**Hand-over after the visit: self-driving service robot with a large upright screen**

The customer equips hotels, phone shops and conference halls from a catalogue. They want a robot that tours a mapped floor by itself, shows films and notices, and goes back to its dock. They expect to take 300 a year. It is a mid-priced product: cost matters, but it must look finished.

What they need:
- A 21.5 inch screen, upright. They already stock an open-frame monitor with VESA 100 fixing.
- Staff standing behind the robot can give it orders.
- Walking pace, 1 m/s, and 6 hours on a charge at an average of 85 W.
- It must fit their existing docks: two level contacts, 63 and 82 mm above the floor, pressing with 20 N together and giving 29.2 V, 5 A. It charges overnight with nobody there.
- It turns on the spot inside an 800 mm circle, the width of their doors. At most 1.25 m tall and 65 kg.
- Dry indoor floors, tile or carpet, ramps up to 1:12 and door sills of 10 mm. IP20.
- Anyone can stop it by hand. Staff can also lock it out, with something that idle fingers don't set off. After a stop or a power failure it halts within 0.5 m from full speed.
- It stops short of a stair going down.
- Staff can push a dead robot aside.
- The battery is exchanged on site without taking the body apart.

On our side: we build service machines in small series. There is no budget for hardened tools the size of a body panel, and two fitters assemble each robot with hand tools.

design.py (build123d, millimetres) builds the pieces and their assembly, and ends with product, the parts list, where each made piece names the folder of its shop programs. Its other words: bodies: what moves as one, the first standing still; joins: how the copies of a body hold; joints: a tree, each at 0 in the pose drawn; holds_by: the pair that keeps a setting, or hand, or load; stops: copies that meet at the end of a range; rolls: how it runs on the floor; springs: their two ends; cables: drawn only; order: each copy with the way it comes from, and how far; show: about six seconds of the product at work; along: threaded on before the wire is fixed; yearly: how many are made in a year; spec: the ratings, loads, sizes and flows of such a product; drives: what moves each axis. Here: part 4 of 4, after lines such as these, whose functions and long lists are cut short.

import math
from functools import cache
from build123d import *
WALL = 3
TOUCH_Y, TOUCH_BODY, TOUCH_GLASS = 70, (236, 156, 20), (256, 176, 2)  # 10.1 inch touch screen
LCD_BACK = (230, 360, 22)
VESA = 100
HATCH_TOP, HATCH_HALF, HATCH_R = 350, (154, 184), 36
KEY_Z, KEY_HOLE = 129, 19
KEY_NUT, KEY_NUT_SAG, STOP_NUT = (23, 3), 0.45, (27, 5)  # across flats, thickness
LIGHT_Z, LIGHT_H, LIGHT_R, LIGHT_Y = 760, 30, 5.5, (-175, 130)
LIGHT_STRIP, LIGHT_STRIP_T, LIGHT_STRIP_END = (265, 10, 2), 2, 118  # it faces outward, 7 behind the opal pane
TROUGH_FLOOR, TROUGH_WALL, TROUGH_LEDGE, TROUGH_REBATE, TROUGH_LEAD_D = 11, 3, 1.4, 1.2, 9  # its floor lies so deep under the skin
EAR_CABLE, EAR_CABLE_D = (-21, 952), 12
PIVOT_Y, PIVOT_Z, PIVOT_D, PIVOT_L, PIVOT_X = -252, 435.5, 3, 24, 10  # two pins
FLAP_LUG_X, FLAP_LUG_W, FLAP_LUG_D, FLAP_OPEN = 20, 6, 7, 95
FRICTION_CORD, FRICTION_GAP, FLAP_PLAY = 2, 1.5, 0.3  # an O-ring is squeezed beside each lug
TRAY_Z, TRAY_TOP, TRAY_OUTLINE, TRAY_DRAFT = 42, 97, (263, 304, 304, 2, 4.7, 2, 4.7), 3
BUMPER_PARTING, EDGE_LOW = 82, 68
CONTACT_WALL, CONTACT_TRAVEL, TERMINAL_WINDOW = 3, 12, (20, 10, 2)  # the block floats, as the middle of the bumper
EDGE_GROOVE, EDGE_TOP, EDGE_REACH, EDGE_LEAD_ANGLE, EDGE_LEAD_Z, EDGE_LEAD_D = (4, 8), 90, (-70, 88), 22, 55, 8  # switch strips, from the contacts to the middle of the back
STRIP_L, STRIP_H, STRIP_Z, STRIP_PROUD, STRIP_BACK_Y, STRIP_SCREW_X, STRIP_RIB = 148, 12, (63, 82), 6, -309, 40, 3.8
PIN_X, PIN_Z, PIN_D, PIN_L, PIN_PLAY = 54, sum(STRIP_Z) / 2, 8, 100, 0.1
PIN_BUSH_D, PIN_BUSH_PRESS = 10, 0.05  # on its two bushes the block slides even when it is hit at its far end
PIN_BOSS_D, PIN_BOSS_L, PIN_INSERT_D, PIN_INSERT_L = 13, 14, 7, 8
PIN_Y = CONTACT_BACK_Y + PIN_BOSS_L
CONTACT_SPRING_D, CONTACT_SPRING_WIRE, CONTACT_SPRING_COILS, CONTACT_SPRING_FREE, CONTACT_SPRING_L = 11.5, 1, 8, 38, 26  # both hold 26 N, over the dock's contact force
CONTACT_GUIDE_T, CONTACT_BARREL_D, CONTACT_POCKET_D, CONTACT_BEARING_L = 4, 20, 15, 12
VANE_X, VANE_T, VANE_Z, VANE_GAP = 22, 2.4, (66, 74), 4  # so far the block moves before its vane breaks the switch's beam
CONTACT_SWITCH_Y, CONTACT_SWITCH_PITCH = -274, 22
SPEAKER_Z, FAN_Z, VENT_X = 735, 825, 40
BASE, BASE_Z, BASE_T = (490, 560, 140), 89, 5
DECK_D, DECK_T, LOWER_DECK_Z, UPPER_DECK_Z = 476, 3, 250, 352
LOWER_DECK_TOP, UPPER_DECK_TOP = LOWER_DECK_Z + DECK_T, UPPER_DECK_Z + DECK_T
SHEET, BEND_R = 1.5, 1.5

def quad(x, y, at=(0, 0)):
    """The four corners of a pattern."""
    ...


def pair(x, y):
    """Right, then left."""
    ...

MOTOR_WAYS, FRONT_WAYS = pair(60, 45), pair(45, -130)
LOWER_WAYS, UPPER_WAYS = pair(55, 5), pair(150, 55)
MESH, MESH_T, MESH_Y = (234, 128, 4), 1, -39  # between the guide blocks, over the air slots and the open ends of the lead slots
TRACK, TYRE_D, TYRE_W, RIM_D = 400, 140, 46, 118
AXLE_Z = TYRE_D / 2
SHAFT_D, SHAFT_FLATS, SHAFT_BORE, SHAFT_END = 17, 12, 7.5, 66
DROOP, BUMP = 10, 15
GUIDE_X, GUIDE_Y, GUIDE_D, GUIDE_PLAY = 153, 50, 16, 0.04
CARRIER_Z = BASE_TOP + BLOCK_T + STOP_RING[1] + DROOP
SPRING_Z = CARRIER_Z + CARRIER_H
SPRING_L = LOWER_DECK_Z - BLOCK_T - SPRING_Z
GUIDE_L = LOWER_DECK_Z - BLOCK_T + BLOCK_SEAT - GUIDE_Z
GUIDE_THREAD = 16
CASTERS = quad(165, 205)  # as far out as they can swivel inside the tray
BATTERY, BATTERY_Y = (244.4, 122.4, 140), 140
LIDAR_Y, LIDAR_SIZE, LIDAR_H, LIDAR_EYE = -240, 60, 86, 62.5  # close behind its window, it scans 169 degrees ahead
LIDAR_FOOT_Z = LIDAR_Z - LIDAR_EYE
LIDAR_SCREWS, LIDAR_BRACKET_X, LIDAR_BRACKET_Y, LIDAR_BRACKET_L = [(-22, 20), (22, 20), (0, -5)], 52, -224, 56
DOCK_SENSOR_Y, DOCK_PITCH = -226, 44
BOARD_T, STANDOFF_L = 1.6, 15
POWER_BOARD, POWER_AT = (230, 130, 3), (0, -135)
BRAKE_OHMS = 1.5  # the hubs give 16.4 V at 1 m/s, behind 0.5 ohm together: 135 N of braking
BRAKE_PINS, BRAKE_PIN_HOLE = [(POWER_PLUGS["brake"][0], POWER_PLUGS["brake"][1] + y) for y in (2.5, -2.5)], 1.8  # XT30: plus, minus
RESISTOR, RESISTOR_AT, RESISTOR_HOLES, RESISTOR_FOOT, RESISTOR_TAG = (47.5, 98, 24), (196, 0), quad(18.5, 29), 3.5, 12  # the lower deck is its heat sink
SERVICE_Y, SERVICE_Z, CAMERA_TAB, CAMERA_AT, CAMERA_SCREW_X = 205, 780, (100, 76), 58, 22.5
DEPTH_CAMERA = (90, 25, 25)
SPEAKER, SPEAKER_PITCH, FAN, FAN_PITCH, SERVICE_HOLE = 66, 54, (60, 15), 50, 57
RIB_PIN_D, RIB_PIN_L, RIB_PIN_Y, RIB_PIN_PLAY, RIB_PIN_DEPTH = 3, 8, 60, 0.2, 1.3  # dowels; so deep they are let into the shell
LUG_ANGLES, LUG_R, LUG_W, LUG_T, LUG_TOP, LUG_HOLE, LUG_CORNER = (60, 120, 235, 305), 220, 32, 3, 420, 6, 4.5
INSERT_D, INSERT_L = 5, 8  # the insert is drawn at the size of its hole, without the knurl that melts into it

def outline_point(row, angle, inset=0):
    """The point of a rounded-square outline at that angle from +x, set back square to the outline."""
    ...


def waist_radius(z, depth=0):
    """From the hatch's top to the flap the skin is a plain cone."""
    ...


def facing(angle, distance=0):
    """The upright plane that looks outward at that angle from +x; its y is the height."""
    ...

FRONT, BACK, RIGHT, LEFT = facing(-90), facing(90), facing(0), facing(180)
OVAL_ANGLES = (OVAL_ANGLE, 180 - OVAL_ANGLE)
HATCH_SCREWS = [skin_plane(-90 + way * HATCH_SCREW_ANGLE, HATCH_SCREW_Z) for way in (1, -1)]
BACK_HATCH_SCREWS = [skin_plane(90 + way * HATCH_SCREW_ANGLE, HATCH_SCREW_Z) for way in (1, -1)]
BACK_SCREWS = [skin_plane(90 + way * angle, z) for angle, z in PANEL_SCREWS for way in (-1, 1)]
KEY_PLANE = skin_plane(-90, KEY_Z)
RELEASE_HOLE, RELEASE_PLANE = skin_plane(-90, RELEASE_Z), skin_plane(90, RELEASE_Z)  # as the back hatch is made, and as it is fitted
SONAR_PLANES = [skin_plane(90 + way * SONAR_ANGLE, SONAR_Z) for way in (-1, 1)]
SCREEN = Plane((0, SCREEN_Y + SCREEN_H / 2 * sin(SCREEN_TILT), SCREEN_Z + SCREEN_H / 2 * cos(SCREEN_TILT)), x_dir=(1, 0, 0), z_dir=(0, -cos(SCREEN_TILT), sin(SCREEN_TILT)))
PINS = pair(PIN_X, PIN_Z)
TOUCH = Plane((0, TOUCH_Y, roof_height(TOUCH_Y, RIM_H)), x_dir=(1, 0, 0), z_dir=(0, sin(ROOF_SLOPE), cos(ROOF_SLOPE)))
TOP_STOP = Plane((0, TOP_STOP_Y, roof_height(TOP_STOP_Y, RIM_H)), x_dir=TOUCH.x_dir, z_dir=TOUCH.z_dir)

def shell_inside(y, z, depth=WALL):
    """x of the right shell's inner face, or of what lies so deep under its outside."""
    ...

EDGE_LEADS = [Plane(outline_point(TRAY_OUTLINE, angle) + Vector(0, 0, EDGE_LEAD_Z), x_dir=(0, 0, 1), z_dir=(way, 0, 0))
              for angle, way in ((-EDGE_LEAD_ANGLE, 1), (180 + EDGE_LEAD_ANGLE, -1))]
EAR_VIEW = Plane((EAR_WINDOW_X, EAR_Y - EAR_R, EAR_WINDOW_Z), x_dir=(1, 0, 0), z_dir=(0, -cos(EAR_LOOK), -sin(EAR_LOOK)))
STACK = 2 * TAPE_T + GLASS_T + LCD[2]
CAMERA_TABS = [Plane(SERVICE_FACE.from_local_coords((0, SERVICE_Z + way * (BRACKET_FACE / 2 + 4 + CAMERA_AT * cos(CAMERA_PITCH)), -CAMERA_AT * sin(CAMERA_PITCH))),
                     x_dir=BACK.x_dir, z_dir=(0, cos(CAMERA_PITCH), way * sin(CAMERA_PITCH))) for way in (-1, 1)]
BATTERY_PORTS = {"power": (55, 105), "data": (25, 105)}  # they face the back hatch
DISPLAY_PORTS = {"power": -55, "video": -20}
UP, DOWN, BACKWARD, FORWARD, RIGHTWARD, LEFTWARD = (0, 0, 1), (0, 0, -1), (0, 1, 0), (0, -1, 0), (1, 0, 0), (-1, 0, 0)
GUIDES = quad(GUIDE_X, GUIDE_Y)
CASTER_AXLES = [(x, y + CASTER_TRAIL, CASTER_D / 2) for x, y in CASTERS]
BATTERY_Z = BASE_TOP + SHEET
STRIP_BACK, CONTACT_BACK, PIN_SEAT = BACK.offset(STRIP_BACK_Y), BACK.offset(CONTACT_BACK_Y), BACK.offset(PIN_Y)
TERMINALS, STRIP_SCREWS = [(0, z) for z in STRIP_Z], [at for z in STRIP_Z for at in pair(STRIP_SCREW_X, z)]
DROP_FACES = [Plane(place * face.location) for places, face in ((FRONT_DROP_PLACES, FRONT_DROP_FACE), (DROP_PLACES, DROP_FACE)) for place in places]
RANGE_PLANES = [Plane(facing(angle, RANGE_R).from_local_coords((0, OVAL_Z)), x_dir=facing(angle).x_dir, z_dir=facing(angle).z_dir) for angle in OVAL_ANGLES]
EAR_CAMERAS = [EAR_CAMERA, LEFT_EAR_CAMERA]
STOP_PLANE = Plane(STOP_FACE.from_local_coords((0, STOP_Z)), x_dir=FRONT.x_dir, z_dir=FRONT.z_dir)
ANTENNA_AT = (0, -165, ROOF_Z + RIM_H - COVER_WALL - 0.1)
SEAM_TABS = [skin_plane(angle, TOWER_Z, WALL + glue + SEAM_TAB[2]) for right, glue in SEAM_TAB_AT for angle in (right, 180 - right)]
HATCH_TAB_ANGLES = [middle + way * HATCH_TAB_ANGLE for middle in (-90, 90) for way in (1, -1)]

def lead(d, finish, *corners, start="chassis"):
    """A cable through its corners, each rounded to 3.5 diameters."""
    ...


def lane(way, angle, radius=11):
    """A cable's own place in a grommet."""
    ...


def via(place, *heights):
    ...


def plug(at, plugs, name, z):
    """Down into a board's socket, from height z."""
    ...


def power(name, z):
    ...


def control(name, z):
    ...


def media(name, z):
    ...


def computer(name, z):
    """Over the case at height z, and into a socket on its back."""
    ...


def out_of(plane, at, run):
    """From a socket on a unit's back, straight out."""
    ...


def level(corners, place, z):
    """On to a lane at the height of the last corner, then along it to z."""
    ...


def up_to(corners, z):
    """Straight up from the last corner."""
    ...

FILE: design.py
def harness():
    # The battery's CAN, the computer's serial line, the bumper strips and the key switch have plugs that fit no supply socket of a sensor, light or fan.
    # Each lead ends in a keyed plug, is tied to the frame, and has a service loop where it runs to a cover; these aren't drawn
    (right_low, left_low), (right_up, left_up), (right_front, left_front) = LOWER_WAYS, UPPER_WAYS, FRONT_WAYS
    black, red, grey, blue = "black rubber", "red plastic", "grey plastic", "blue plastic"
    port = lambda name: (BATTERY_PORTS[name][0], BATTERY_Z + BATTERY_PORTS[name][1], BATTERY_Y + BATTERY[1] / 2 + 4)
    battery = lambda name, z: [*out_of(BACK, port(name), (0, 0, 44)), (-port(name)[0], DECK_D / 2 - 6, z)]  # up behind the lower deck's rim
    terminal = lambda k: out_of(STRIP_BACK, (TERMINALS[k][0] + 8, TERMINALS[k][1], 12), (0, 0, 30))
    drop = lambda k, way, run: out_of(DROP_FACES[k], (way * 11, 0, -9), (way * run, 0, 0))
    resistor = lambda end, z: up_to(out_of(Plane((*RESISTOR_AT, LOWER_DECK_TOP + RESISTOR[2] / 2)), (0, end * (RESISTOR[1] / 2 + RESISTOR_TAG), 0), (0, end * 18, 0)), z)
    release = lambda x, z: [*out_of(RELEASE_PLANE, (-x, 0, -42), (0, 0, -21)), (x, DECK_D / 2 + 7, z)]  # up behind the lower deck's rim
    brake = lambda pole, z: plug(POWER_AT, BRAKE_PINS, pole, z)
    display = lambda name, run: out_of(SCREEN, (DISPLAY_PORTS[name], -LCD_BACK[1] / 2 - 4, -WALL - STACK - LCD_BACK[2] / 2), (0, -run, 0))
    cables = [
        lead(9, red, *battery("power", 342), *power("battery", 342)),
        lead(3, grey, *battery("data", 328), *control("battery", 328)),
        lead(4, black, *terminal(0), (-30, -225, 50), *via(lane(left_front, -60, 5), STRIP_Z[0], 135), *via(lane(left_low, 195), 135, 304), *power("charge", 304), start="contacts"),
        lead(4, red, *terminal(1), (-8, -225, 60), (-40, -160, 72), *via(lane(left_front, 180, 5), 70, 145), *via(lane(left_low, 235), 145, 310), *power("charge", 310), start="contacts"),
        lead(2.5, grey, *level([(VANE_X, CONTACT_SWITCH_Y + 3.5, 78), (VANE_X, -180, 78)], lane(right_front, 180, 5), 116), *via(lane(right_low, 265), 116, 298), *control("contacts", 298)),
        lead(3, black, *out_of(KEY_PLANE, (0, 0, -26), (0, 0, -34)), *via(lane(left_low, 275), 130, 298), *power("key", 298)),
        lead(4, blue, *level([(0, LIDAR_Y + LIDAR_SIZE / 2 + 4, LIDAR_FOOT_Z + 16), (0, -120, LIDAR_FOOT_Z + 16)], lane(right_low, 225), 312), *computer("lidar", 312)),
        lead(3.5, red, *release(-4, 346), *brake(0, 346)),
        lead(3.5, red, *release(4, 340), *resistor(1, 340)[::-1]),
        lead(3.5, black, *resistor(-1, 338), *brake(1, 338)),
        lead(4, grey, *power("link", 306)[::-1], *control("link", 306)),
        lead(4, red, *power("computer", 322)[::-1], *computer("power", 322)),
        lead(3, grey, *control("computer", 316)[::-1], *computer("control", 316)),
        lead(4, black, *level(out_of(STOP_PLANE, (0, 0, -35), (0, 0, -40)), lane(left_up, 270), 330), *power("service stop", 330)),
        lead(4, black, *out_of(TOP_STOP, (0, 0, -38), (0, 0, -25)), *level([(0, -60, 925)], left_up, 340), *power("stop", 340)),
        lead(3, grey, *via((0, DOCK_SENSOR_Y), UPPER_DECK_TOP + 20, 392), *level([(78, -218, 392)], lane(right_up, 280), 334), *control("dock", 334)),
        lead(5, red, *level(display("power", 55), lane(left_up, 315), 326), *power("display", 326)),
        lead(5, black, *display("video", 70), *media("display", display("video", 70)[1].Z)),
        lead(4, red, *media("power", 410)[::-1], *via(lane(left_up, 0), 410, 318), *power("media", 318)),
        lead(4, blue, *media("network", 414)[::-1], *via(lane(right_up, 200), 414, 320), *computer("media", 320)),
        lead(5, black, *out_of(TOUCH, (0, -20, -TOUCH_BODY[2]), (0, 0, -25)), media("touch", 0)[1]),
        lead(2, black, *via(ANTENNA_AT[:2], ANTENNA_AT[2] - 4, 1000), *media("antenna", 1000)),
    ]
    for k, (name, side) in enumerate((("right", 1), ("left", -1))):
        low, up, front, way = LOWER_WAYS[k], UPPER_WAYS[k], FRONT_WAYS[k], MOTOR_WAYS[k]
        edge = outline_point(TRAY_OUTLINE, -EDGE_LEAD_ANGLE, -sum(EDGE_GROOVE) / 2)
        edge = (side * edge.X, EDGE_LEADS[k].origin.Y)
        light = [(side * (shell_inside(LIGHT_STRIP_END - 1, LIGHT_Z, TROUGH_FLOOR) - inward), LIGHT_STRIP_END - 1, LIGHT_Z) for inward in (0, 30)]
        camera = out_of(CAMERA_TABS[k], (-DEPTH_CAMERA[0] / 2, 0, DEPTH_CAMERA[2] / 2), (-70, 0, 0))
        fan = (side * (VENT_X + 27), SERVICE_Y - SHEET - FAN[1], FAN_Z + 16)
        cables += [
            lead(7, black, (side * (TRACK / 2 - SHAFT_END), 0, AXLE_Z), (way[0], -10, AXLE_Z - 10), *via(way, AXLE_Z - 10, 125),
                 *via(lane(low, 100 + 20 * k), 185, 314 + 8 * k), *power(name + " drive", 314 + 8 * k), start=name + " carrier"),
            lead(2.5, grey, *power(name + " drive", 300)[::-1], *power(name + " bus", 300)),  # the lead's CAN pair leaves it at the XT60, for a plug of its own
            lead(3, grey, *level(drop(k, -side, 20), lane(low, 180 + 135 * k), 294), *control(f"front {name} drop", 294)),
            lead(3, grey, *level(drop(k + 2, side, 34), lane(way, 180 * k, 6.5), 110), *via(lane(low, 60 * k), 110, 302), *control(f"back {name} drop", 302)),
            lead(2.5, grey, *via(edge, EDGE_LOW, EDGE_LEAD_Z), (side * 95, edge[1], EDGE_LEAD_Z), *via(lane(front, 60, 5), EDGE_LEAD_Z, 122),
                 *via(lane(low, 300 + 60 * k), 122, 290), *control(name + " bumper", 290)),
            lead(3, grey, *level(out_of(RANGE_PLANES[k], (0, 0, -8), (0, 0, -25)), lane(up, 320 - 95 * k), 302), *control(name + " range", 302)),
            lead(3, grey, *level(out_of(SONAR_PLANES[k], (0, 0, -22), (0, 0, -25)), lane(up, 120 - 30 * k), 308), *control(name + " sonar", 308)),
            lead(3, black, *level(light, lane(up, 180 * k), 324), *control(name + " light", 324)),
            lead(3, black, *out_of(EAR_CAMERAS[k], (0, 0, -26), (0, 0, -14.3)), *level([(side * 180, *EAR_CABLE)], lane(right_up, 240 - 80 * k), 326 + 4 * k), *computer(name + " ear", 326 + 4 * k)),
            lead(4, black, *level([*camera, (130, 120, camera[1].Z)], lane(right_up, 80 - 40 * k), 304 + 4 * k), *computer(("lower", "upper")[k] + " camera", 304 + 4 * k)),
            lead(2.5, red, *level([fan, (fan[0], 70 - 10 * k, fan[2])], lane(left_up, 45 + 90 * k), 334), *power(name + " fan", 334)),
            lead(3, black, (side * VENT_X, SERVICE_Y - 28, SPEAKER_Z), *media(name + " speaker", SPEAKER_Z)),
        ]
    return cables


# ---------------------------------------------------------------- product
def copies(name, *numbers):
    return [f"{name}-{n}" for n in numbers]


def run(name, first, last):
    return copies(name, *range(first, last + 1))


def put(names, way=None, travel=40):
    step = {"put": [names] if isinstance(names, str) else names}
    return {**step, "from": [round(v, 5) for v in way], "travel": travel} if way else step


def group(name, *steps):
    return {"group": name, "steps": list(steps)}


def made(name, material, finish, **more):
    return {name: {"folder": name.lower().replace(" ", "_"), "material": material, "finish": finish, **more}}


def threads(d, pitch, plane, places, depth, male=False):
    return [{"male": male, "d": d, "pitch": pitch, "from": list(plane.from_local_coords((*at, 0))), "to": list(plane.from_local_coords((*at, depth)))} for at in places]


def bought(name, what, finish, grams, material="plastic", **more):
    return {name: {"bought": what, "finish": finish, "material": material, "grams": grams, **more}}


def standard(designation, *names, **more):
    return {name: {"bought": designation, **more} for name in names}


WHITE, BLACK, NATURAL = "#e9e9ec paint", "#1c1c1e plastic", "#dcdcd8 plastic"
HUB = "hub servo motor 140 mm 24 V 8.5 N m with built-in CAN drive and magnetic encoder, IP65"
CASTER = "twin-wheel plate caster 64 mm, ball-race swivel, 500 N"
MONITOR = "open-frame LCD monitor 21.5 inch 12 V 20 W, VESA 100"
STOP_BUTTON = "emergency stop switch 22 mm, twist release, 2 NC, 30 V 3 A"
SERVICE_STOP = "stop switch 22 mm, key release, 2 NC, 30 V 3 A"
KEY_SWITCH = "key switch 19 mm 30 V 2 A"
AXIS = [(0, 0)]

PIECES = {k: v for entry in [
    *[made(name, "ABS V0", WHITE) for name in ("Skirt", "Hatch", "Back hatch", "Waist band")], made("Base tray", "ABS V0", BLACK), made("Waist lug", "ABS V0", NATURAL),
    *[made(name, "ABS", WHITE) for name in ("Right shell", "Left shell", "Front panel", "Back panel", "Screen frame", "Right ear", "Left ear")],
    made("Top cover", "ABS", BLACK), made("Light trough", "ABS", "white plastic"),
    made("Light bar", "acrylic", "#a9e6ff plastic"),  # opal: it passes and spreads the strip's light
    made("Lidar window", "PC V0", "#101014 plastic"),  # opaque to the eye, clear to infrared
    made("Bumper", "rubber EPDM", "black rubber"), made("Contact block", "ABS V0", BLACK), made("Charging strip", "brass C360", "nickel"),
    made("Flap pocket", "PA12", WHITE), made("Stop flap", "PA12", "#8f3b30 paint"),
    *[made(name, "PC", "#17171b clear") for name in ("Ear window", "Lower camera window", "Upper camera window")],
    made("Side oval", "resin", "#8d8b92 plastic"),
    made("Dock window", "resin", "#7d74b8 plastic"),  # opaque to the eye, clear to infrared
    *[made(name, "ABS", NATURAL) for name in ("Seam tab", "Lower rib", "Upper rib", "Front top boss", "Back top boss")],
    *[made(name, "PA12", NATURAL) for name in ("Lower panel tab", "Right panel tab", "Left panel tab", "Hatch tab", "Right shell block", "Left shell block", "Frame boss", "Stop well", "Contact guide")],
    *[made(name, "mild steel S235", "zinc steel") for name in ("Base plate", "Shaft clamp")],
    *[made(name, "steel DC01", "zinc steel") for name in ("Battery tray", "Battery strap", "Battery retainer", "Lidar bracket", "Front drop bracket", "Drop bracket", "Stop bracket",
                                                         "Display bracket", "Service bracket", "Display clip")],
    *[made(name, "aluminium 5052-H32", "aluminium") for name in ("Lower deck", "Upper deck")],
    *[made(name, "aluminium 6061-T6", "aluminium") for name in ("Lower post", "Upper post", "Wheel carrier", "Guide block")],
    *[made(name, "aluminium 6063-T6", "aluminium") for name in ("Tower post", "Cross rail", "Side rail")],
    *[made(name, "spring steel", "blackened steel") for name in ("Spring", "Contact spring")],
    *[made(name, "rubber NBR", "black rubber") for name in ("Stop ring", "Bump stop")],
    made("Battery pad", "foam", "black foam"), made("Screen tape", "foam", "black foam"),
    made("Power board", "FR4", "green"), made("Control board", "FR4", "green"),
    bought("Hub stator", HUB, "steel", 1150, "steel"), bought("Hub winding", HUB, "copper", 520, "copper"), bought("Hub rotor", HUB, "aluminium", 1250, "steel"),
    bought("Hub cover", HUB, "aluminium", 110, "aluminium"), bought("Hub tyre", HUB, "black rubber", 390, "rubber"),
    bought("Hub bearing inner ring", HUB, "steel", 12, "steel"), bought("Hub bearing outer ring", HUB, "steel", 28, "steel"),
    bought("Caster plate", CASTER, "zinc steel", 230, "steel"), bought("Caster fork", CASTER, "zinc steel", 170, "zinc"), bought("Caster wheel", CASTER, "dark grey plastic", 115, "polyurethane"),
    bought("Guide bush", "long linear ball bushing LM16LUU, 16 x 28 x 70, sealed", "steel", 145, "steel"),
    bought("Guide shaft", f"hardened and ground linear shaft 16 g6 x {GUIDE_L}, both ends tapped M6", "chrome", 205, "steel",
           threads=threads(6, 1, Plane.XY, AXIS, GUIDE_THREAD) + threads(6, 1, Plane.XY.offset(GUIDE_L), AXIS, -GUIDE_THREAD)),
    bought("Guide pin", "socket shoulder screw ISO 7379, 8 x 100, M6", "blackened steel", 46, "steel", threads=threads(6, 1, Plane.XY, AXIS, -11, True)),
    bought("Pin bush", f"dry-running polymer plain bush ISO 3547, {PIN_D} x {PIN_BUSH_D} x {CONTACT_BEARING_L}, friction 0.18 at most on steel", "#d9cf8f plastic", 0.5),
    bought("T-nut", "T-slot nut M5 for a 6 mm slot, with spring ball", "zinc steel", 3, "steel", threads=threads(5, 0.8, Plane.XY.offset(1.4), AXIS, -5)),
    bought("Base mesh", f"woven steel mesh, 0.5 mm wire at 2 mm pitch, cut to {MESH[0]} x {MESH[1]}", "zinc steel", 46, "steel"),
    bought("Base grommet", "rubber grommet for a 25 mm hole", "black rubber", 3, "rubber"), bought("Deck grommet", "rubber grommet for a 40 mm hole", "black rubber", 5, "rubber"),
    bought("Battery", "LiFePO4 battery pack 25.6 V 20 Ah 20 A (30 A peak) with protection board (BMS) and thermistor", "#27548f plastic", 5400),
    bought("Lidar", "planar lidar sensor 270 degrees 12 V 3 W, Ethernet", "#23252a plastic", 250, threads=threads(3, 0.5, Plane.XY, LIDAR_SCREWS, 7)),
    bought("Drop sensor", "time-of-flight drop sensor, 2 degree beam, 0.03 to 4 m, 100 Hz, 5 V 0.1 W", BLACK, 8), bought("Contact switch", "slotted optical sensor 5 V 0.1 W", BLACK, 5),
    bought("Dock sensor", "infrared docking sensor 5 V 0.1 W", BLACK, 15),
    bought("Range sensor", "time-of-flight range sensor 5 V 0.4 W", BLACK, 8), bought("Sonar", "ultrasonic sensor 5 V 0.1 W in a rubber sleeve", "light grey plastic", 15, "rubber"),
    bought("Ear camera", "USB time-of-flight depth camera module 5 V 2.5 W", BLACK, 18),
    bought("Depth camera", "USB depth camera 5 V 2.5 W", "aluminium", 75, "aluminium", threads=threads(3, 0.5, Plane.XY, pair(CAMERA_SCREW_X, 0), 6)),
    bought("Computer", "fanless navigation computer 12 V 15 W", "dark grey paint", 950, "aluminium"),
    bought("Media board", "Android media module 12 V 8 W with modem, Wi-Fi and amplifier", "#1f5a3a plastic", 160),
    bought("LCD panel", MONITOR, "#b4c6e8 plastic", 1900),
    bought("LCD case", MONITOR, "zinc steel", 1500, "steel", threads=threads(4, 0.7, Plane.XY.offset(-LCD_BACK[2]), quad(VESA / 2, VESA / 2), 10)),
    bought("Cover glass", "toughened glass pane 292 x 496 x 3", "clear", 1085, "glass"),
    bought("Touch screen", "touch screen 10.1 inch 5 V 4 W with adhesive rim", "#151a24 plastic", 620),
    bought("Antenna", "adhesive 5G and Wi-Fi antenna", BLACK, 6), bought("Speaker", "loudspeaker 66 mm 8 ohm 10 W", BLACK, 170, "steel"), bought("Fan", "fan 60 mm 12 V 1.2 W", BLACK, 45),
    bought("Light strip", "dotless COB LED strip 10 mm, 5 V 3 W, blue, self-adhesive", "#dff6ff plastic", 8),
    bought("Switch strip", "conductive rubber bumper switch strip 5 V with 8k2 end resistor", "#d0b020 rubber", 55, "rubber"),
    # The stop buttons' heads, the keys' barrels, the fans' rotors and the lidar's mirror move in their units, which are drawn as one piece each
    bought("Stop button", STOP_BUTTON, "red plastic", 40, threads=threads(22, 1, Plane.XY, AXIS, -16, True)),
    bought("Service stop button", SERVICE_STOP, "red plastic", 55, threads=threads(22, 1, Plane.XY, AXIS, -16, True)),
    *[bought(name, "panel nut M22x1", BLACK, 4, threads=threads(22, 1, Plane.XY, AXIS, STOP_NUT[1])) for name in ("Stop button nut", "Release switch nut")],
    bought("Key switch", KEY_SWITCH, "chrome", 35, "zinc", threads=threads(KEY_HOLE - 0.1, 1, Plane.XY, AXIS, -14, True)),
    bought("Key switch nut", "panel nut M19x1", "zinc steel", 4, "steel", threads=threads(KEY_HOLE - 0.1, 1, Plane.XY, AXIS, KEY_NUT[1])),
    bought("Release switch", "key switch 22 mm, 2 NC in parallel, 30 V 20 A", "chrome", 55, "zinc", threads=threads(22, 1, Plane.XY, AXIS, -16, True)),
    bought("Brake resistor", f"aluminium-housed braking resistor HS150, {BRAKE_OHMS} ohm, rated 150 W on its heat sink", "aluminium", 175, "aluminium"),
    bought("Ring terminal", "angled ring terminal M4, 1.5 mm2", "tin", 2, "copper"),
    # The machine screws of chassis, wheel slides and tower have a locking patch, which their names leave out
    standard("ISO4762 M3x6", "Drop sensor screw", "Drop bracket screw", "Lidar screw", "Depth camera screw"), standard("ISO4762 M3x8", "Board screw", "Computer screw", "Dock sensor screw"),
    standard("ISO4762 M3x20", "Fan screw"), standard("ISO7380 M3x6", "Speaker screw"), standard("ISO4762 M4x6", "Lidar bracket screw", "Retainer screw", "Mesh screw"), standard("ISO7380 M4x8", "Tray screw"),
    standard("ISO4762 M4x8", "Strap screw", "Stop bracket screw", "Display screw", "Contact guide screw", "Terminal screw"), standard("ISO4762 M4x12", "Shell block screw"),
    standard("ISO4762 M3x10", "Contact switch screw"), standard("DIN137 M4", "Terminal washer"), standard("ISO7380 M4x10", "Lug screw"), standard(f"INSERT M6x{PIN_INSERT_L}", "Pin insert"),
    standard("ISO4762 M4x10", "Strip screw", "Resistor screw"), standard("ISO10642 M4x12", "Shell screw", finish="zinc steel"), standard("ISO4762 M5x8", "Caster screw"), standard("ISO4762 M5x16", "Block screw", "Tower screw"),
    standard("ISO7380 M5x8", "Bracket screw"), standard("ISO7380 M5x12", "Rib screw"), standard(f"ISO2338 {RIB_PIN_D}x{RIB_PIN_L}", "Rib pin"),
    standard("ISO7380 M5x35", "Rail screw"), standard("ISO4762 M6x16", "Guide screw", "Post screw"), standard("ISO4762 M6x25", "Clamp screw"),
    standard("TAPPING 2.2x9.5", "Range sensor screw", "Ear camera screw"), standard("TAPPING 2.9x9.5", "Stop well screw", "Clip screw"), standard("TAPPING 4.8x16", "Ear screw"),
    standard("TAPPING 4.8x32", "Top boss screw"), standard("CLINCH M3", "Small clinch nut"), standard("CLINCH M4", "Clinch nut"),
    standard(f"STANDOFF M3x{STANDOFF_L}", "Standoff"), standard(f"INSERT M4x{INSERT_L}", "Insert"), standard(f"ISO2338 {PIVOT_D}x{PIVOT_L}", "Flap pin"),
    standard(f"ORING {PIVOT_D}x{FRICTION_CORD}", "Friction ring"), bought("Rail washer", "large washer ISO 7093, 5.3 x 15 x 1.2", "zinc steel", 1.5, "steel"),
    bought("Lug washer", "large washer ISO 7093, 4.3 x 12 x 1", "zinc steel", 0.8, "steel"),
] for k, v in entry.items()}

WHEELS = [("right", 1, 1), ("left", 2, -1)]  # name, copy, side
CASTER_NAMES = ["front right", "back right", "front left", "back left"]


def two(n):
    """The two copies on side n."""
    return 2 * n - 1, 2 * n


def hub_fixed(n):
    return [f"Hub stator-{n}", f"Hub winding-{n}", *copies("Hub bearing inner ring", *two(n))]


def hub_turning(n):
    return [f"Hub rotor-{n}", f"Hub cover-{n}", f"Hub tyre-{n}", *copies("Hub bearing outer ring", *two(n))]


def joined(how, base, names):
    return [[name, base, how] for name in names]


def drive_unit(name, n):
    a, b = two(n)
    return [
        group(f"{name} carrier", put(f"Wheel carrier-{n}"), put(copies("Guide bush", a, b), UP, 60)),
        group(f"{name} drive unit", put(f"Guide block-{b}"), put(copies("Guide shaft", a, b), DOWN), put(copies("Guide screw", a + 4, b + 4), UP),
              put(copies("Bump stop", a, b), DOWN, 150), put(copies("Spring", a, b), DOWN, 150), put(f"@{name} carrier", DOWN, 110), put(copies("Stop ring", a, b), DOWN),
              put(f"Guide block-{a}", DOWN, 70), put(copies("Guide screw", a, b), DOWN), put(hub_fixed(n) + hub_turning(n), (3 - 2 * n, 0, 0), 60),
              put(f"Shaft clamp-{n}", DOWN), put(copies("Clamp screw", a, b), DOWN)),
        put(f"@{name} drive unit", UP, 160),
    ]


def washered(name, first, last, washer, way):
    """Screws, each on a rail washer from that number on."""
    return [put(run("Rail washer", washer, washer + last - first), way), put(run(name, first, last), way)]


def ribs(n):
    """Side n's ribs, each with its dowels."""
    return {f"Lower rib-{n}": copies("Rib pin", *two(n)), f"Upper rib-{n}": copies("Rib pin", *two(n + 2))}


def side_shell(name, n, side):
    a, b = two(n)
    out, inward, title = (side, 0, 0), (-side, 0, 0), name.title()
    return [
        group(f"{name} ear", put(f"{title} ear-1"), put(f"Ear window-{n}", EAR_VIEW.z_dir, 60), put(f"Ear camera-{n}", inward, 50), put(copies("Ear camera screw", a, b), inward, 50)),
        group(f"{name} light", put(f"Light trough-{n}"), put(f"Light strip-{n}", out, 80), put(f"Light bar-{n}", out, 80)),
        *[group(rib.lower(), put(rib), put(pins, out)) for rib, pins in ribs(n).items()],
        group(f"{name} shell", put(f"{title} shell-1"), *[put(f"@{rib.lower()}", inward, 130) for rib in ribs(n)],
              put(f"Lower panel tab-{n}", -BACK_SCREWS[n - 1].z_dir), put(f"{title} panel tab-1", -BACK_SCREWS[n + 1].z_dir),
              put(f"Insert-{n + 4}", BACK_SCREWS[n - 1].z_dir), put(f"Insert-{n + 6}", BACK_SCREWS[n + 1].z_dir),
              put(f"@{name} light", inward, 80), put(f"@{name} ear", out, 60), put(copies("Ear screw", a, b), inward)),
        put(f"@{name} shell", out, 200), *washered("Rib screw", *two(a), 23 + 2 * a, FORWARD), *washered("Rib screw", *two(b), 23 + 2 * b, BACKWARD),
    ]


def rail_screws(first, way):
    return washered("Rail screw", first, first + 3, first, way)


def drop_unit(k, way):
    nuts, face = copies("Small clinch nut", *two(k + 12)), DROP_FACES[k].z_dir
    return [group(f"drop sensor {k + 1}", put(DROP_BRACKETS[k]), put(nuts, face, 10), put(f"Drop sensor-{k + 1}", -face), put(copies("Drop sensor screw", *two(k + 1)), -face)),
            put(f"@drop sensor {k + 1}", way), put(copies("Drop bracket screw", *two(k + 1)), way, 60)]


def hang_hatch(name, end, screws):
    """Its tabs go up behind the skirt; then it swings shut."""
    turn = {"at": [0, end * waist_radius(HATCH_TOP), HATCH_TOP], "axis": RIGHTWARD, "angle": 12 * end}
    return [{"put": [f"@{name}"], "turn": turn, "path": [[0, 0, -14], [0, 150 * end, 0]]}, *[put(f"Shell screw-{n}", SHELL_SCREWS[n - 1].z_dir) for n in screws]]


def inward_of(angle):
    return -facing(angle).z_dir


DROP_BRACKETS = copies("Front drop bracket", 1, 2) + copies("Drop bracket", 1, 2)
SHELL_BLOCKS = ["Right shell block-1", "Left shell block-1", "Right shell block-2", "Left shell block-2"]
SHELL_SCREWS = HATCH_SCREWS + BACK_HATCH_SCREWS + BACK_SCREWS
BEHIND_SCREEN = -SCREEN.z_dir

# The leads are laid and plugged as their units go in; the steps leave them out
ORDER = [
    put("Base plate-1"), put(run("Base grommet", 1, 4), UP),
    put("Base mesh-1", UP), put(run("Lug washer", 5, 10), UP), put(run("Mesh screw", 1, 6), UP),
    *[put([f"Caster plate-{n}", f"Caster fork-{n}", f"Caster wheel-{n}"], DOWN) for n in (1, 2, 3, 4)], put(run("Caster screw", 1, 16), DOWN, 20),
    *drop_unit(2, DOWN), *drop_unit(3, DOWN),
    group("contact block", put("Contact block-1"), put(copies("Pin insert", 1, 2), BACKWARD), put(copies("Charging strip", 1, 2), FORWARD), put(run("Strip screw", 1, 4), BACKWARD),
          *[put(copies(name, 1, 2), BACKWARD) for name in ("Ring terminal", "Terminal washer", "Terminal screw")]),
    group("contacts", put("Contact guide-1"), put("Pin bush-1", FORWARD), put("Pin bush-2", BACKWARD),
          put(copies("Contact spring", 1, 2), FORWARD), put("@contact block", FORWARD), put(copies("Guide pin", 1, 2), BACKWARD, 130)),
    put("@contacts", DOWN), put(run("Contact guide screw", 1, 4), DOWN), put("Contact switch-1", DOWN), put(copies("Contact switch screw", 1, 2), DOWN),
    put("Base tray-1", UP, 80), put(run("Tray screw", 1, 4), UP),
    *drive_unit("right", 1), *drive_unit("left", 2), put(run("Block screw", 1, 4), DOWN),
    group("bumper", put("Bumper-1"), put(copies("Switch strip", 1, 2), DOWN)), put("@bumper", UP, 220),
    *[step for k, name in enumerate(SHELL_BLOCKS) for step in (group(f"shell block {k + 1}", put(name), put(f"Insert-{k + 1}", SHELL_SCREWS[k].z_dir)), put(f"@shell block {k + 1}", UP))],
    put(run("Shell block screw", 1, 4), UP),
    put("Battery tray-1", UP), group("strap", put("Battery strap-1"), put("Battery pad-1", DOWN, 160)), put("@strap", UP, 170), put(copies("Strap screw", 1, 2), UP),
    group("lidar", put("Lidar bracket-1"), put("Lidar-1", UP), put(run("Lidar screw", 1, 3), DOWN)), put("@lidar", UP), put(copies("Lidar bracket screw", 1, 2), UP),
    *drop_unit(0, UP), *drop_unit(1, UP),
    put(run("Lower post", 1, 4), UP), put(run("Post screw", 1, 4), DOWN, 20),
    group("lower deck", put("Lower deck-1"), put(run("Standoff", 1, 12) + run("Small clinch nut", 1, 4) + run("Clinch nut", 9, 12), DOWN), put(copies("Deck grommet", 1, 2), UP),
          put(run("Upper post", 1, 4), UP), put(run("Post screw", 9, 12), DOWN)),
    put("@lower deck", UP), put(run("Post screw", 5, 8) + run("Block screw", 5, 8), UP),
    put(["Power board-1", "Control board-1", "Computer-1", "Brake resistor-1"], UP, 110), put(run("Board screw", 1, 12) + run("Computer screw", 1, 4) + run("Resistor screw", 1, 4), UP),
    *[group(f"cross rail {n}", put(f"Cross rail-{n}"), put(run("T-nut", 4 * n - 3, 4 * n), RIGHTWARD, 340)) for n in (1, 2, 3, 4)],
    group("tower frame", put("Upper deck-1"), put(run("Standoff", 13, 16) + copies("Small clinch nut", 5, 6) + run("Clinch nut", 1, 8), DOWN), put(copies("Deck grommet", 3, 4), UP),
          put(run("Tower post", 1, 4), UP), put(run("Tower screw", 1, 4), DOWN),
          *[put(f"@cross rail {n}", FORWARD if n < 3 else BACKWARD) for n in (1, 2, 3, 4)], *rail_screws(1, RIGHTWARD), *rail_screws(5, LEFTWARD),
          put(copies("Side rail", 1, 2), RIGHTWARD), put(copies("Side rail", 3, 4), LEFTWARD), *rail_screws(9, FORWARD), *rail_screws(13, BACKWARD)),
    put("@tower frame", UP), put(run("Post screw", 13, 16), UP),
    put(["Media board-1", "Dock sensor-1"], UP), put(run("Board screw", 13, 16) + copies("Dock sensor screw", 1, 2), UP),
    group("skirt", put("Skirt-1"), *[put(f"Waist lug-{k + 1}", inward_of(angle)) for k, angle in enumerate(LUG_ANGLES)], put("Dock window-1", FORWARD),
          put("Waist band-1", UP, 60), *[put(f"Sonar-{k + 1}", plane.z_dir) for k, plane in enumerate(SONAR_PLANES)],
          *[put(f"Seam tab-{k + 1}", -plane.z_dir) for k, plane in enumerate(SEAM_TABS)],
          *[put(names, inward_of(angle)) for k, angle in enumerate(OVAL_ANGLES) for names in (f"Side oval-{k + 1}", f"Range sensor-{k + 1}", copies("Range sensor screw", *two(k + 1)))]),
    put("@skirt", UP, 900), put(run("Lug washer", 1, 4), UP), put(run("Lug screw", 1, 4), UP),
    group("front panel", put("Front panel-1"), put("Stop well-1", BACKWARD, 60), put("Stop bracket-1", BACKWARD, 60), put(copies("Stop well screw", 1, 2), BACKWARD),
          put("Service stop button-1", FORWARD, 80), put("Stop button nut-1", BACKWARD)),
    put("@front panel", UP, 650), put(run("Stop bracket screw", 1, 4), UP),
    put("Display bracket-1", FORWARD), *washered("Bracket screw", 1, 4, 17, FORWARD),
    group("top cover", put("Top cover-1"), put(run("Front top boss", 1, 3) + copies("Back top boss", 1, 2) + ["Antenna-1"], DOWN), put("Touch screen-1", TOUCH.z_dir),
          put("Stop button-1", TOP_STOP.z_dir, 60), put("Stop button nut-2", -TOP_STOP.z_dir)),
    put("@top cover", UP, 120), *washered("Top boss screw", 1, 5, 33, DOWN),
    *side_shell("right", 1, 1), *side_shell("left", 2, -1),
    group("flap", put("Flap pocket-1"), put("Stop flap-1", UP), put(copies("Friction ring", 1, 2), FORWARD), put("Flap pin-1", RIGHTWARD, 60), put("Flap pin-2", LEFTWARD, 60)),
    put("@flap", FORWARD, 80),
    group("display", put("Screen frame-1"), put(run("Frame boss", 1, 4), BEHIND_SCREEN, 80), put("Screen tape-1", BEHIND_SCREEN, 80), put("Cover glass-1", BEHIND_SCREEN, 80),
          put("Screen tape-2", BEHIND_SCREEN, 80), put(["LCD panel-1", "LCD case-1"], BEHIND_SCREEN, 80), put(run("Display clip", 1, 4), BEHIND_SCREEN), put(run("Clip screw", 1, 4), BEHIND_SCREEN)),
    put("@display", FORWARD, 120), put(run("Display screw", 1, 4), BEHIND_SCREEN),
    group("service bracket", put("Service bracket-1"), put(run("Small clinch nut", 7, 14), FORWARD), put(run("Small clinch nut", 15, 22), BACKWARD),
          put(copies("Speaker", 1, 2), BACKWARD), put(run("Speaker screw", 1, 8), BACKWARD), put(copies("Fan", 1, 2), FORWARD), put(run("Fan screw", 1, 8), FORWARD),
          *[step for k, tab in enumerate(CAMERA_TABS) for step in (put(f"Depth camera-{k + 1}", tab.z_dir), put(copies("Depth camera screw", *two(k + 1)), -tab.z_dir))]),
    put("@service bracket", BACKWARD, 170), *washered("Bracket screw", 5, 8, 21, BACKWARD),
    group("back panel", put("Back panel-1"), put(["Lower camera window-1", "Upper camera window-1"], FORWARD)),
    put("@back panel", BACKWARD, 80), *[put(f"Shell screw-{k + 1}", SHELL_SCREWS[k].z_dir) for k in (4, 5, 6, 7)],

    group("hatch", put("Hatch-1"), put("Lidar window-1", BACKWARD, 60), *[put(f"Hatch tab-{n}", inward_of(HATCH_TAB_ANGLES[n - 1])) for n in (1, 2)],
          put("Key switch-1", KEY_PLANE.z_dir), put("Key switch nut-1", -KEY_PLANE.z_dir)),
    {"put": ["Battery-1"], "path": [[0, 52, 0], [0, 0, 7], [0, 250, 0]]},
    {"put": ["Battery retainer-1"], "path": [[0, 0, 10], [0, 200, 0]]}, {"put": copies("Retainer screw", 1, 2), "path": [[0, 0, 20], [0, 200, 0]]},
    group("back hatch", put("Back hatch-1"), *[put(f"Hatch tab-{n}", inward_of(HATCH_TAB_ANGLES[n - 1])) for n in (3, 4)],
          put("Release switch-1", RELEASE_PLANE.z_dir, 50), put("Release switch nut-1", -RELEASE_PLANE.z_dir, 50)),
    *hang_hatch("back hatch", 1, (3, 4)), *hang_hatch("hatch", -1, (1, 2)),
]

JOINS = [
    *joined("snap", "Base plate-1", run("Base grommet", 1, 4)), *joined("snap", "Lower deck-1", copies("Deck grommet", 1, 2)), *joined("snap", "Upper deck-1", copies("Deck grommet", 3, 4)),
    # Standoffs and nuts are clinched: the sheet flows into a groove under their knurl
    *joined("press", "Lower deck-1", run("Standoff", 1, 12) + run("Small clinch nut", 1, 4) + run("Clinch nut", 9, 12)),
    *joined("press", "Upper deck-1", run("Standoff", 13, 16) + copies("Small clinch nut", 5, 6) + run("Clinch nut", 1, 8)),
    *joined("press", "Service bracket-1", run("Small clinch nut", 7, 22)),
    *[join for n, bracket in enumerate(DROP_BRACKETS, 1) for join in joined("press", bracket, copies("Small clinch nut", *two(n + 11)))],
    *[join for n in (1, 2) for join in joined("glue", f"Wheel carrier-{n}", copies("Guide bush", *two(n)))],  # retaining compound; the seat's floor takes the bump stop's blow
    *[[f"{name}-{k}", f"Guide shaft-{k}", "press"] for k in (1, 2, 3, 4) for name in ("Stop ring", "Bump stop")],  # stretched on by hand
    # Pad, tapes, light strips, antenna and touch screen stick by their own adhesive, not by glue from a gun
    ["Bumper-1", "Base tray-1", "glue"], *joined("glue", "Bumper-1", copies("Switch strip", 1, 2)), ["Battery pad-1", "Battery strap-1", "glue"],
    *[[f"Insert-{k + 1}", name, "press"] for k, name in enumerate(SHELL_BLOCKS + ["Lower panel tab-1", "Lower panel tab-2", "Right panel tab-1", "Left panel tab-1"])],  # knurled, and set with heat
    *joined("press", "Contact block-1", copies("Pin insert", 1, 2)), *joined("press", "Contact guide-1", copies("Pin bush", 1, 2)),
    *joined("glue", "Skirt-1", run("Waist lug", 1, 4) + copies("Side oval", 1, 2) + ["Dock window-1"]),
    *joined("glue", "Waist band-1", run("Waist lug", 1, 4) + run("Seam tab", 1, 6) + ["Flap pocket-1"]), *joined("snap", "Waist band-1", copies("Sonar", 1, 2)),
    *joined("glue", "Flap pocket-1", copies("Flap pin", 1, 2)), *joined("glue", "Back hatch-1", copies("Hatch tab", 3, 4)),
    *joined("glue", "Hatch-1", ["Lidar window-1", "Hatch tab-1", "Hatch tab-2"]), ["Stop well-1", "Front panel-1", "glue"],
    *joined("glue", "Top cover-1", run("Front top boss", 1, 3) + copies("Back top boss", 1, 2) + ["Touch screen-1", "Antenna-1"]),
    *[join for name, n, _ in WHEELS for join in (
        *joined("glue", f"{name.title()} shell-1", [*ribs(n), f"Lower panel tab-{n}", f"{name.title()} panel tab-1", f"Light bar-{n}"]),
        *[[pin, rib, "glue"] for rib, pins in ribs(n).items() for pin in pins],
        *joined("glue", f"Light trough-{n}", [f"Light strip-{n}", f"Light bar-{n}"]), [f"Ear window-{n}", f"{name.title()} ear-1", "glue"])],
    *joined("glue", "Screen frame-1", run("Frame boss", 1, 4) + ["Screen tape-1"]), *joined("glue", "Cover glass-1", copies("Screen tape", 1, 2)), ["Screen tape-2", "LCD panel-1", "glue"],
    *joined("glue", "Back panel-1", ["Lower camera window-1", "Upper camera window-1"]),
]

SWIVELS = [f"{name} swivel" for name in CASTER_NAMES]

product = {
    "name": "Indoor service robot with a 21.5 inch portrait screen",
    "yearly": 300,
    "pieces": PIECES,
    "bodies": {
        "chassis": ["Base plate-1"],
        **{f"{name} carrier": [f"Wheel carrier-{n}", f"Shaft clamp-{n}", *copies("Clamp screw", *two(n)), *copies("Guide bush", *two(n)), *hub_fixed(n)] for name, n, _ in WHEELS},
        **{f"{name} rotor": hub_turning(n) for name, n, _ in WHEELS},
        **{f"{name} fork": [f"Caster fork-{k + 1}"] for k, name in enumerate(CASTER_NAMES)},
        **{f"{name} roller": [f"Caster wheel-{k + 1}"] for k, name in enumerate(CASTER_NAMES)},
        "contacts": ["Contact block-1", *run("Strip screw", 1, 4),
                     *[copy for name in ("Charging strip", "Ring terminal", "Terminal washer", "Terminal screw", "Pin insert", "Guide pin") for copy in copies(name, 1, 2)]],
        "flap": ["Stop flap-1"],
    },
    "joins": JOINS,
    "joints": [
        *[{"name": f"{name} slide", "type": "slide", "on": "chassis", "moves": f"{name} carrier", "at": [side * GUIDE_X, 0, CARRIER_Z], "axis": UP, "range": [-DROOP, BUMP]}
          for name, _, side in WHEELS],
        *[{"name": f"{name} wheel", "type": "hinge", "on": f"{name} carrier", "moves": f"{name} rotor", "at": [side * TRACK / 2, 0, AXLE_Z], "axis": RIGHTWARD} for name, _, side in WHEELS],
        *[{"name": f"{name} swivel", "type": "hinge", "on": "chassis", "moves": f"{name} fork", "at": [*at, BASE_Z - 11], "axis": UP} for name, at in zip(CASTER_NAMES, CASTERS)],
        *[{"name": f"{name} caster", "type": "hinge", "on": f"{name} fork", "moves": f"{name} roller", "at": at, "axis": RIGHTWARD} for name, at in zip(CASTER_NAMES, CASTER_AXLES)],
        {"name": "contacts", "type": "slide", "on": "chassis", "moves": "contacts", "at": [0, PIN_Y + PIN_L / 2, PIN_Z], "axis": BACKWARD, "range": [0, CONTACT_TRAVEL]},
        # Both O-rings hold the flap, one beside each lug
        {"name": "flap", "type": "hinge", "on": "chassis", "moves": "flap", "at": [0, PIVOT_Y, PIVOT_Z], "axis": RIGHTWARD, "range": [0, FLAP_OPEN], "holds_by": ["Friction ring-1", "Stop flap-1"]},
    ],
    "stops": [stop for name, n, _ in WHEELS for stop in (
        {"joint": f"{name} slide", "at": -DROOP, "between": [f"Wheel carrier-{n}", f"Stop ring-{2 * n}"]},
        {"joint": f"{name} slide", "at": BUMP, "between": [f"Guide bush-{2 * n}", f"Bump stop-{2 * n}"]})] + [
        {"joint": "contacts", "at": 0, "between": ["Guide pin-1", "Contact guide-1"]},
        {"joint": "contacts", "at": CONTACT_TRAVEL, "between": ["Contact block-1", "Contact guide-1"]}],
    "springs": [{"copy": f"Spring-{k + 1}", "from": [("right", "left")[k // 2] + " carrier", [*at, SPRING_Z]], "to": ["chassis", [*at, SPRING_Z + SPRING_L]]} for k, at in enumerate(GUIDES)] + [
        {"copy": f"Contact spring-{k + 1}", "from": ["contacts", [-x, PIN_Y, z]], "to": ["chassis", [-x, PIN_Y + CONTACT_SPRING_L, z]]} for k, (x, z) in enumerate(PINS)],
    "drives": [{"joint": f"{name} wheel", "by": [f"Hub stator-{n}", f"Hub rotor-{n}"], "rated": 8.5, "peak": 25.5, "speed": 960, "brake": False} for name, n, _ in WHEELS],
    # It travels screen first, at 1 m/s at most: lidar, both ear cameras and the front drop sensors look that way. The back's depth cameras, sonars and drop sensors guard reversing, at 0.3 m/s.
    "rolls": {"along": FORWARD, "wheels": [[f"{name} wheel", f"Hub tyre-{n}"] for name, n, _ in WHEELS] + [[f"{name} caster", f"Caster wheel-{k + 1}"] for k, name in enumerate(CASTER_NAMES)]},
    # Rails
    #   25.6 V, 20 A (30 A peak): battery > 4 mm2 lead > power board: 30 A fuse > main relay, whose coil the key switch closes.
    #   25.6 V drives: main relay > 22 ohm precharge with its bypass relay > stop relays A and B > 20 A fuse each > XT60 > hub servos. Each hub's lead carries 2 x 2.5 mm2, and a CAN pair on a plug of its own; drive and encoder are built in.
    #     Each drive is set to draw 12 A at most, which holds the hub to 20 N m of its catalogue peak: both, and 5 A for the rest, stay under the pack's 30 A.
    #     Each relay's coil lies in series with one contact of the stop button, one of the service stop, and an enable of the control board, whose watchdog drops both. They open at once.
    #     Nothing bridges either relay, and either one, fallen, puts the hubs on the brake: rest contact > XT30 > 2.5 mm2 leads > release switch > 1.5 ohm resistor on the lower deck.
    #     After a stop, key-off or a battery cut-out that brakes the robot from 1 m/s in 0.33 m, at 2.7 m/s2 and 100 W at most. The release switch frees the wheels for pushing.
    #     The board reads both channels, the rail behind each relay and the brake's loop: it won't drive with a welded contact, an open resistor or the wheels released.
    #     Hub servos of this class have no holding brake. At a bump or a drop they hold under power; cut off on a 1:12 ramp, the robot creeps at 0.25 m/s, so it parks and docks on the level.
    #   29.2 V, 5 A charge: strips > 1.5 mm2 leads > 7.5 A fuse > two Schottky diodes > pack. It charges when flat or switched off, and the strips are dead off the dock.
    #   12 V, 3 A, from a converter: monitor and both fans, 1.9 A.
    #   12 V, 3 A, from a converter: media board, which feeds the touch screen, both speakers and the antenna, 2.7 A at full volume.
    #   12 V, 3 A, from a converter: computer, which feeds the lidar and the four cameras, 2.4 A.
    #   5 V, 3 A, from a converter: the link to the control board, which switches both light strips, and feeds and reads bumper strips, contact switch, drop, range, sonar and dock sensors, and the battery's CAN.
    "cables": harness(),
    "order": ORDER,
    "show": [
        {"light": True, "seconds": 0.5},
        {"move": {"roll": 700}, "seconds": 1.8},
        {"move": {swivel: 180 for swivel in SWIVELS}, "seconds": 0.6},
        {"move": {"roll": 0}, "seconds": 1.8},
        {"move": {"flap": FLAP_OPEN}, "seconds": 0.7},
        {"move": {"flap": 0, **{swivel: 0 for swivel in SWIVELS}}, "seconds": 0.7},
    ],
    "spec": {
        "grams": 55000,
        "volts": 25.6, "watts": 85, "run_hours": 6, "ip": 20,
        "mates": [["LCD case-1", "VESA 100"]],
    },
}
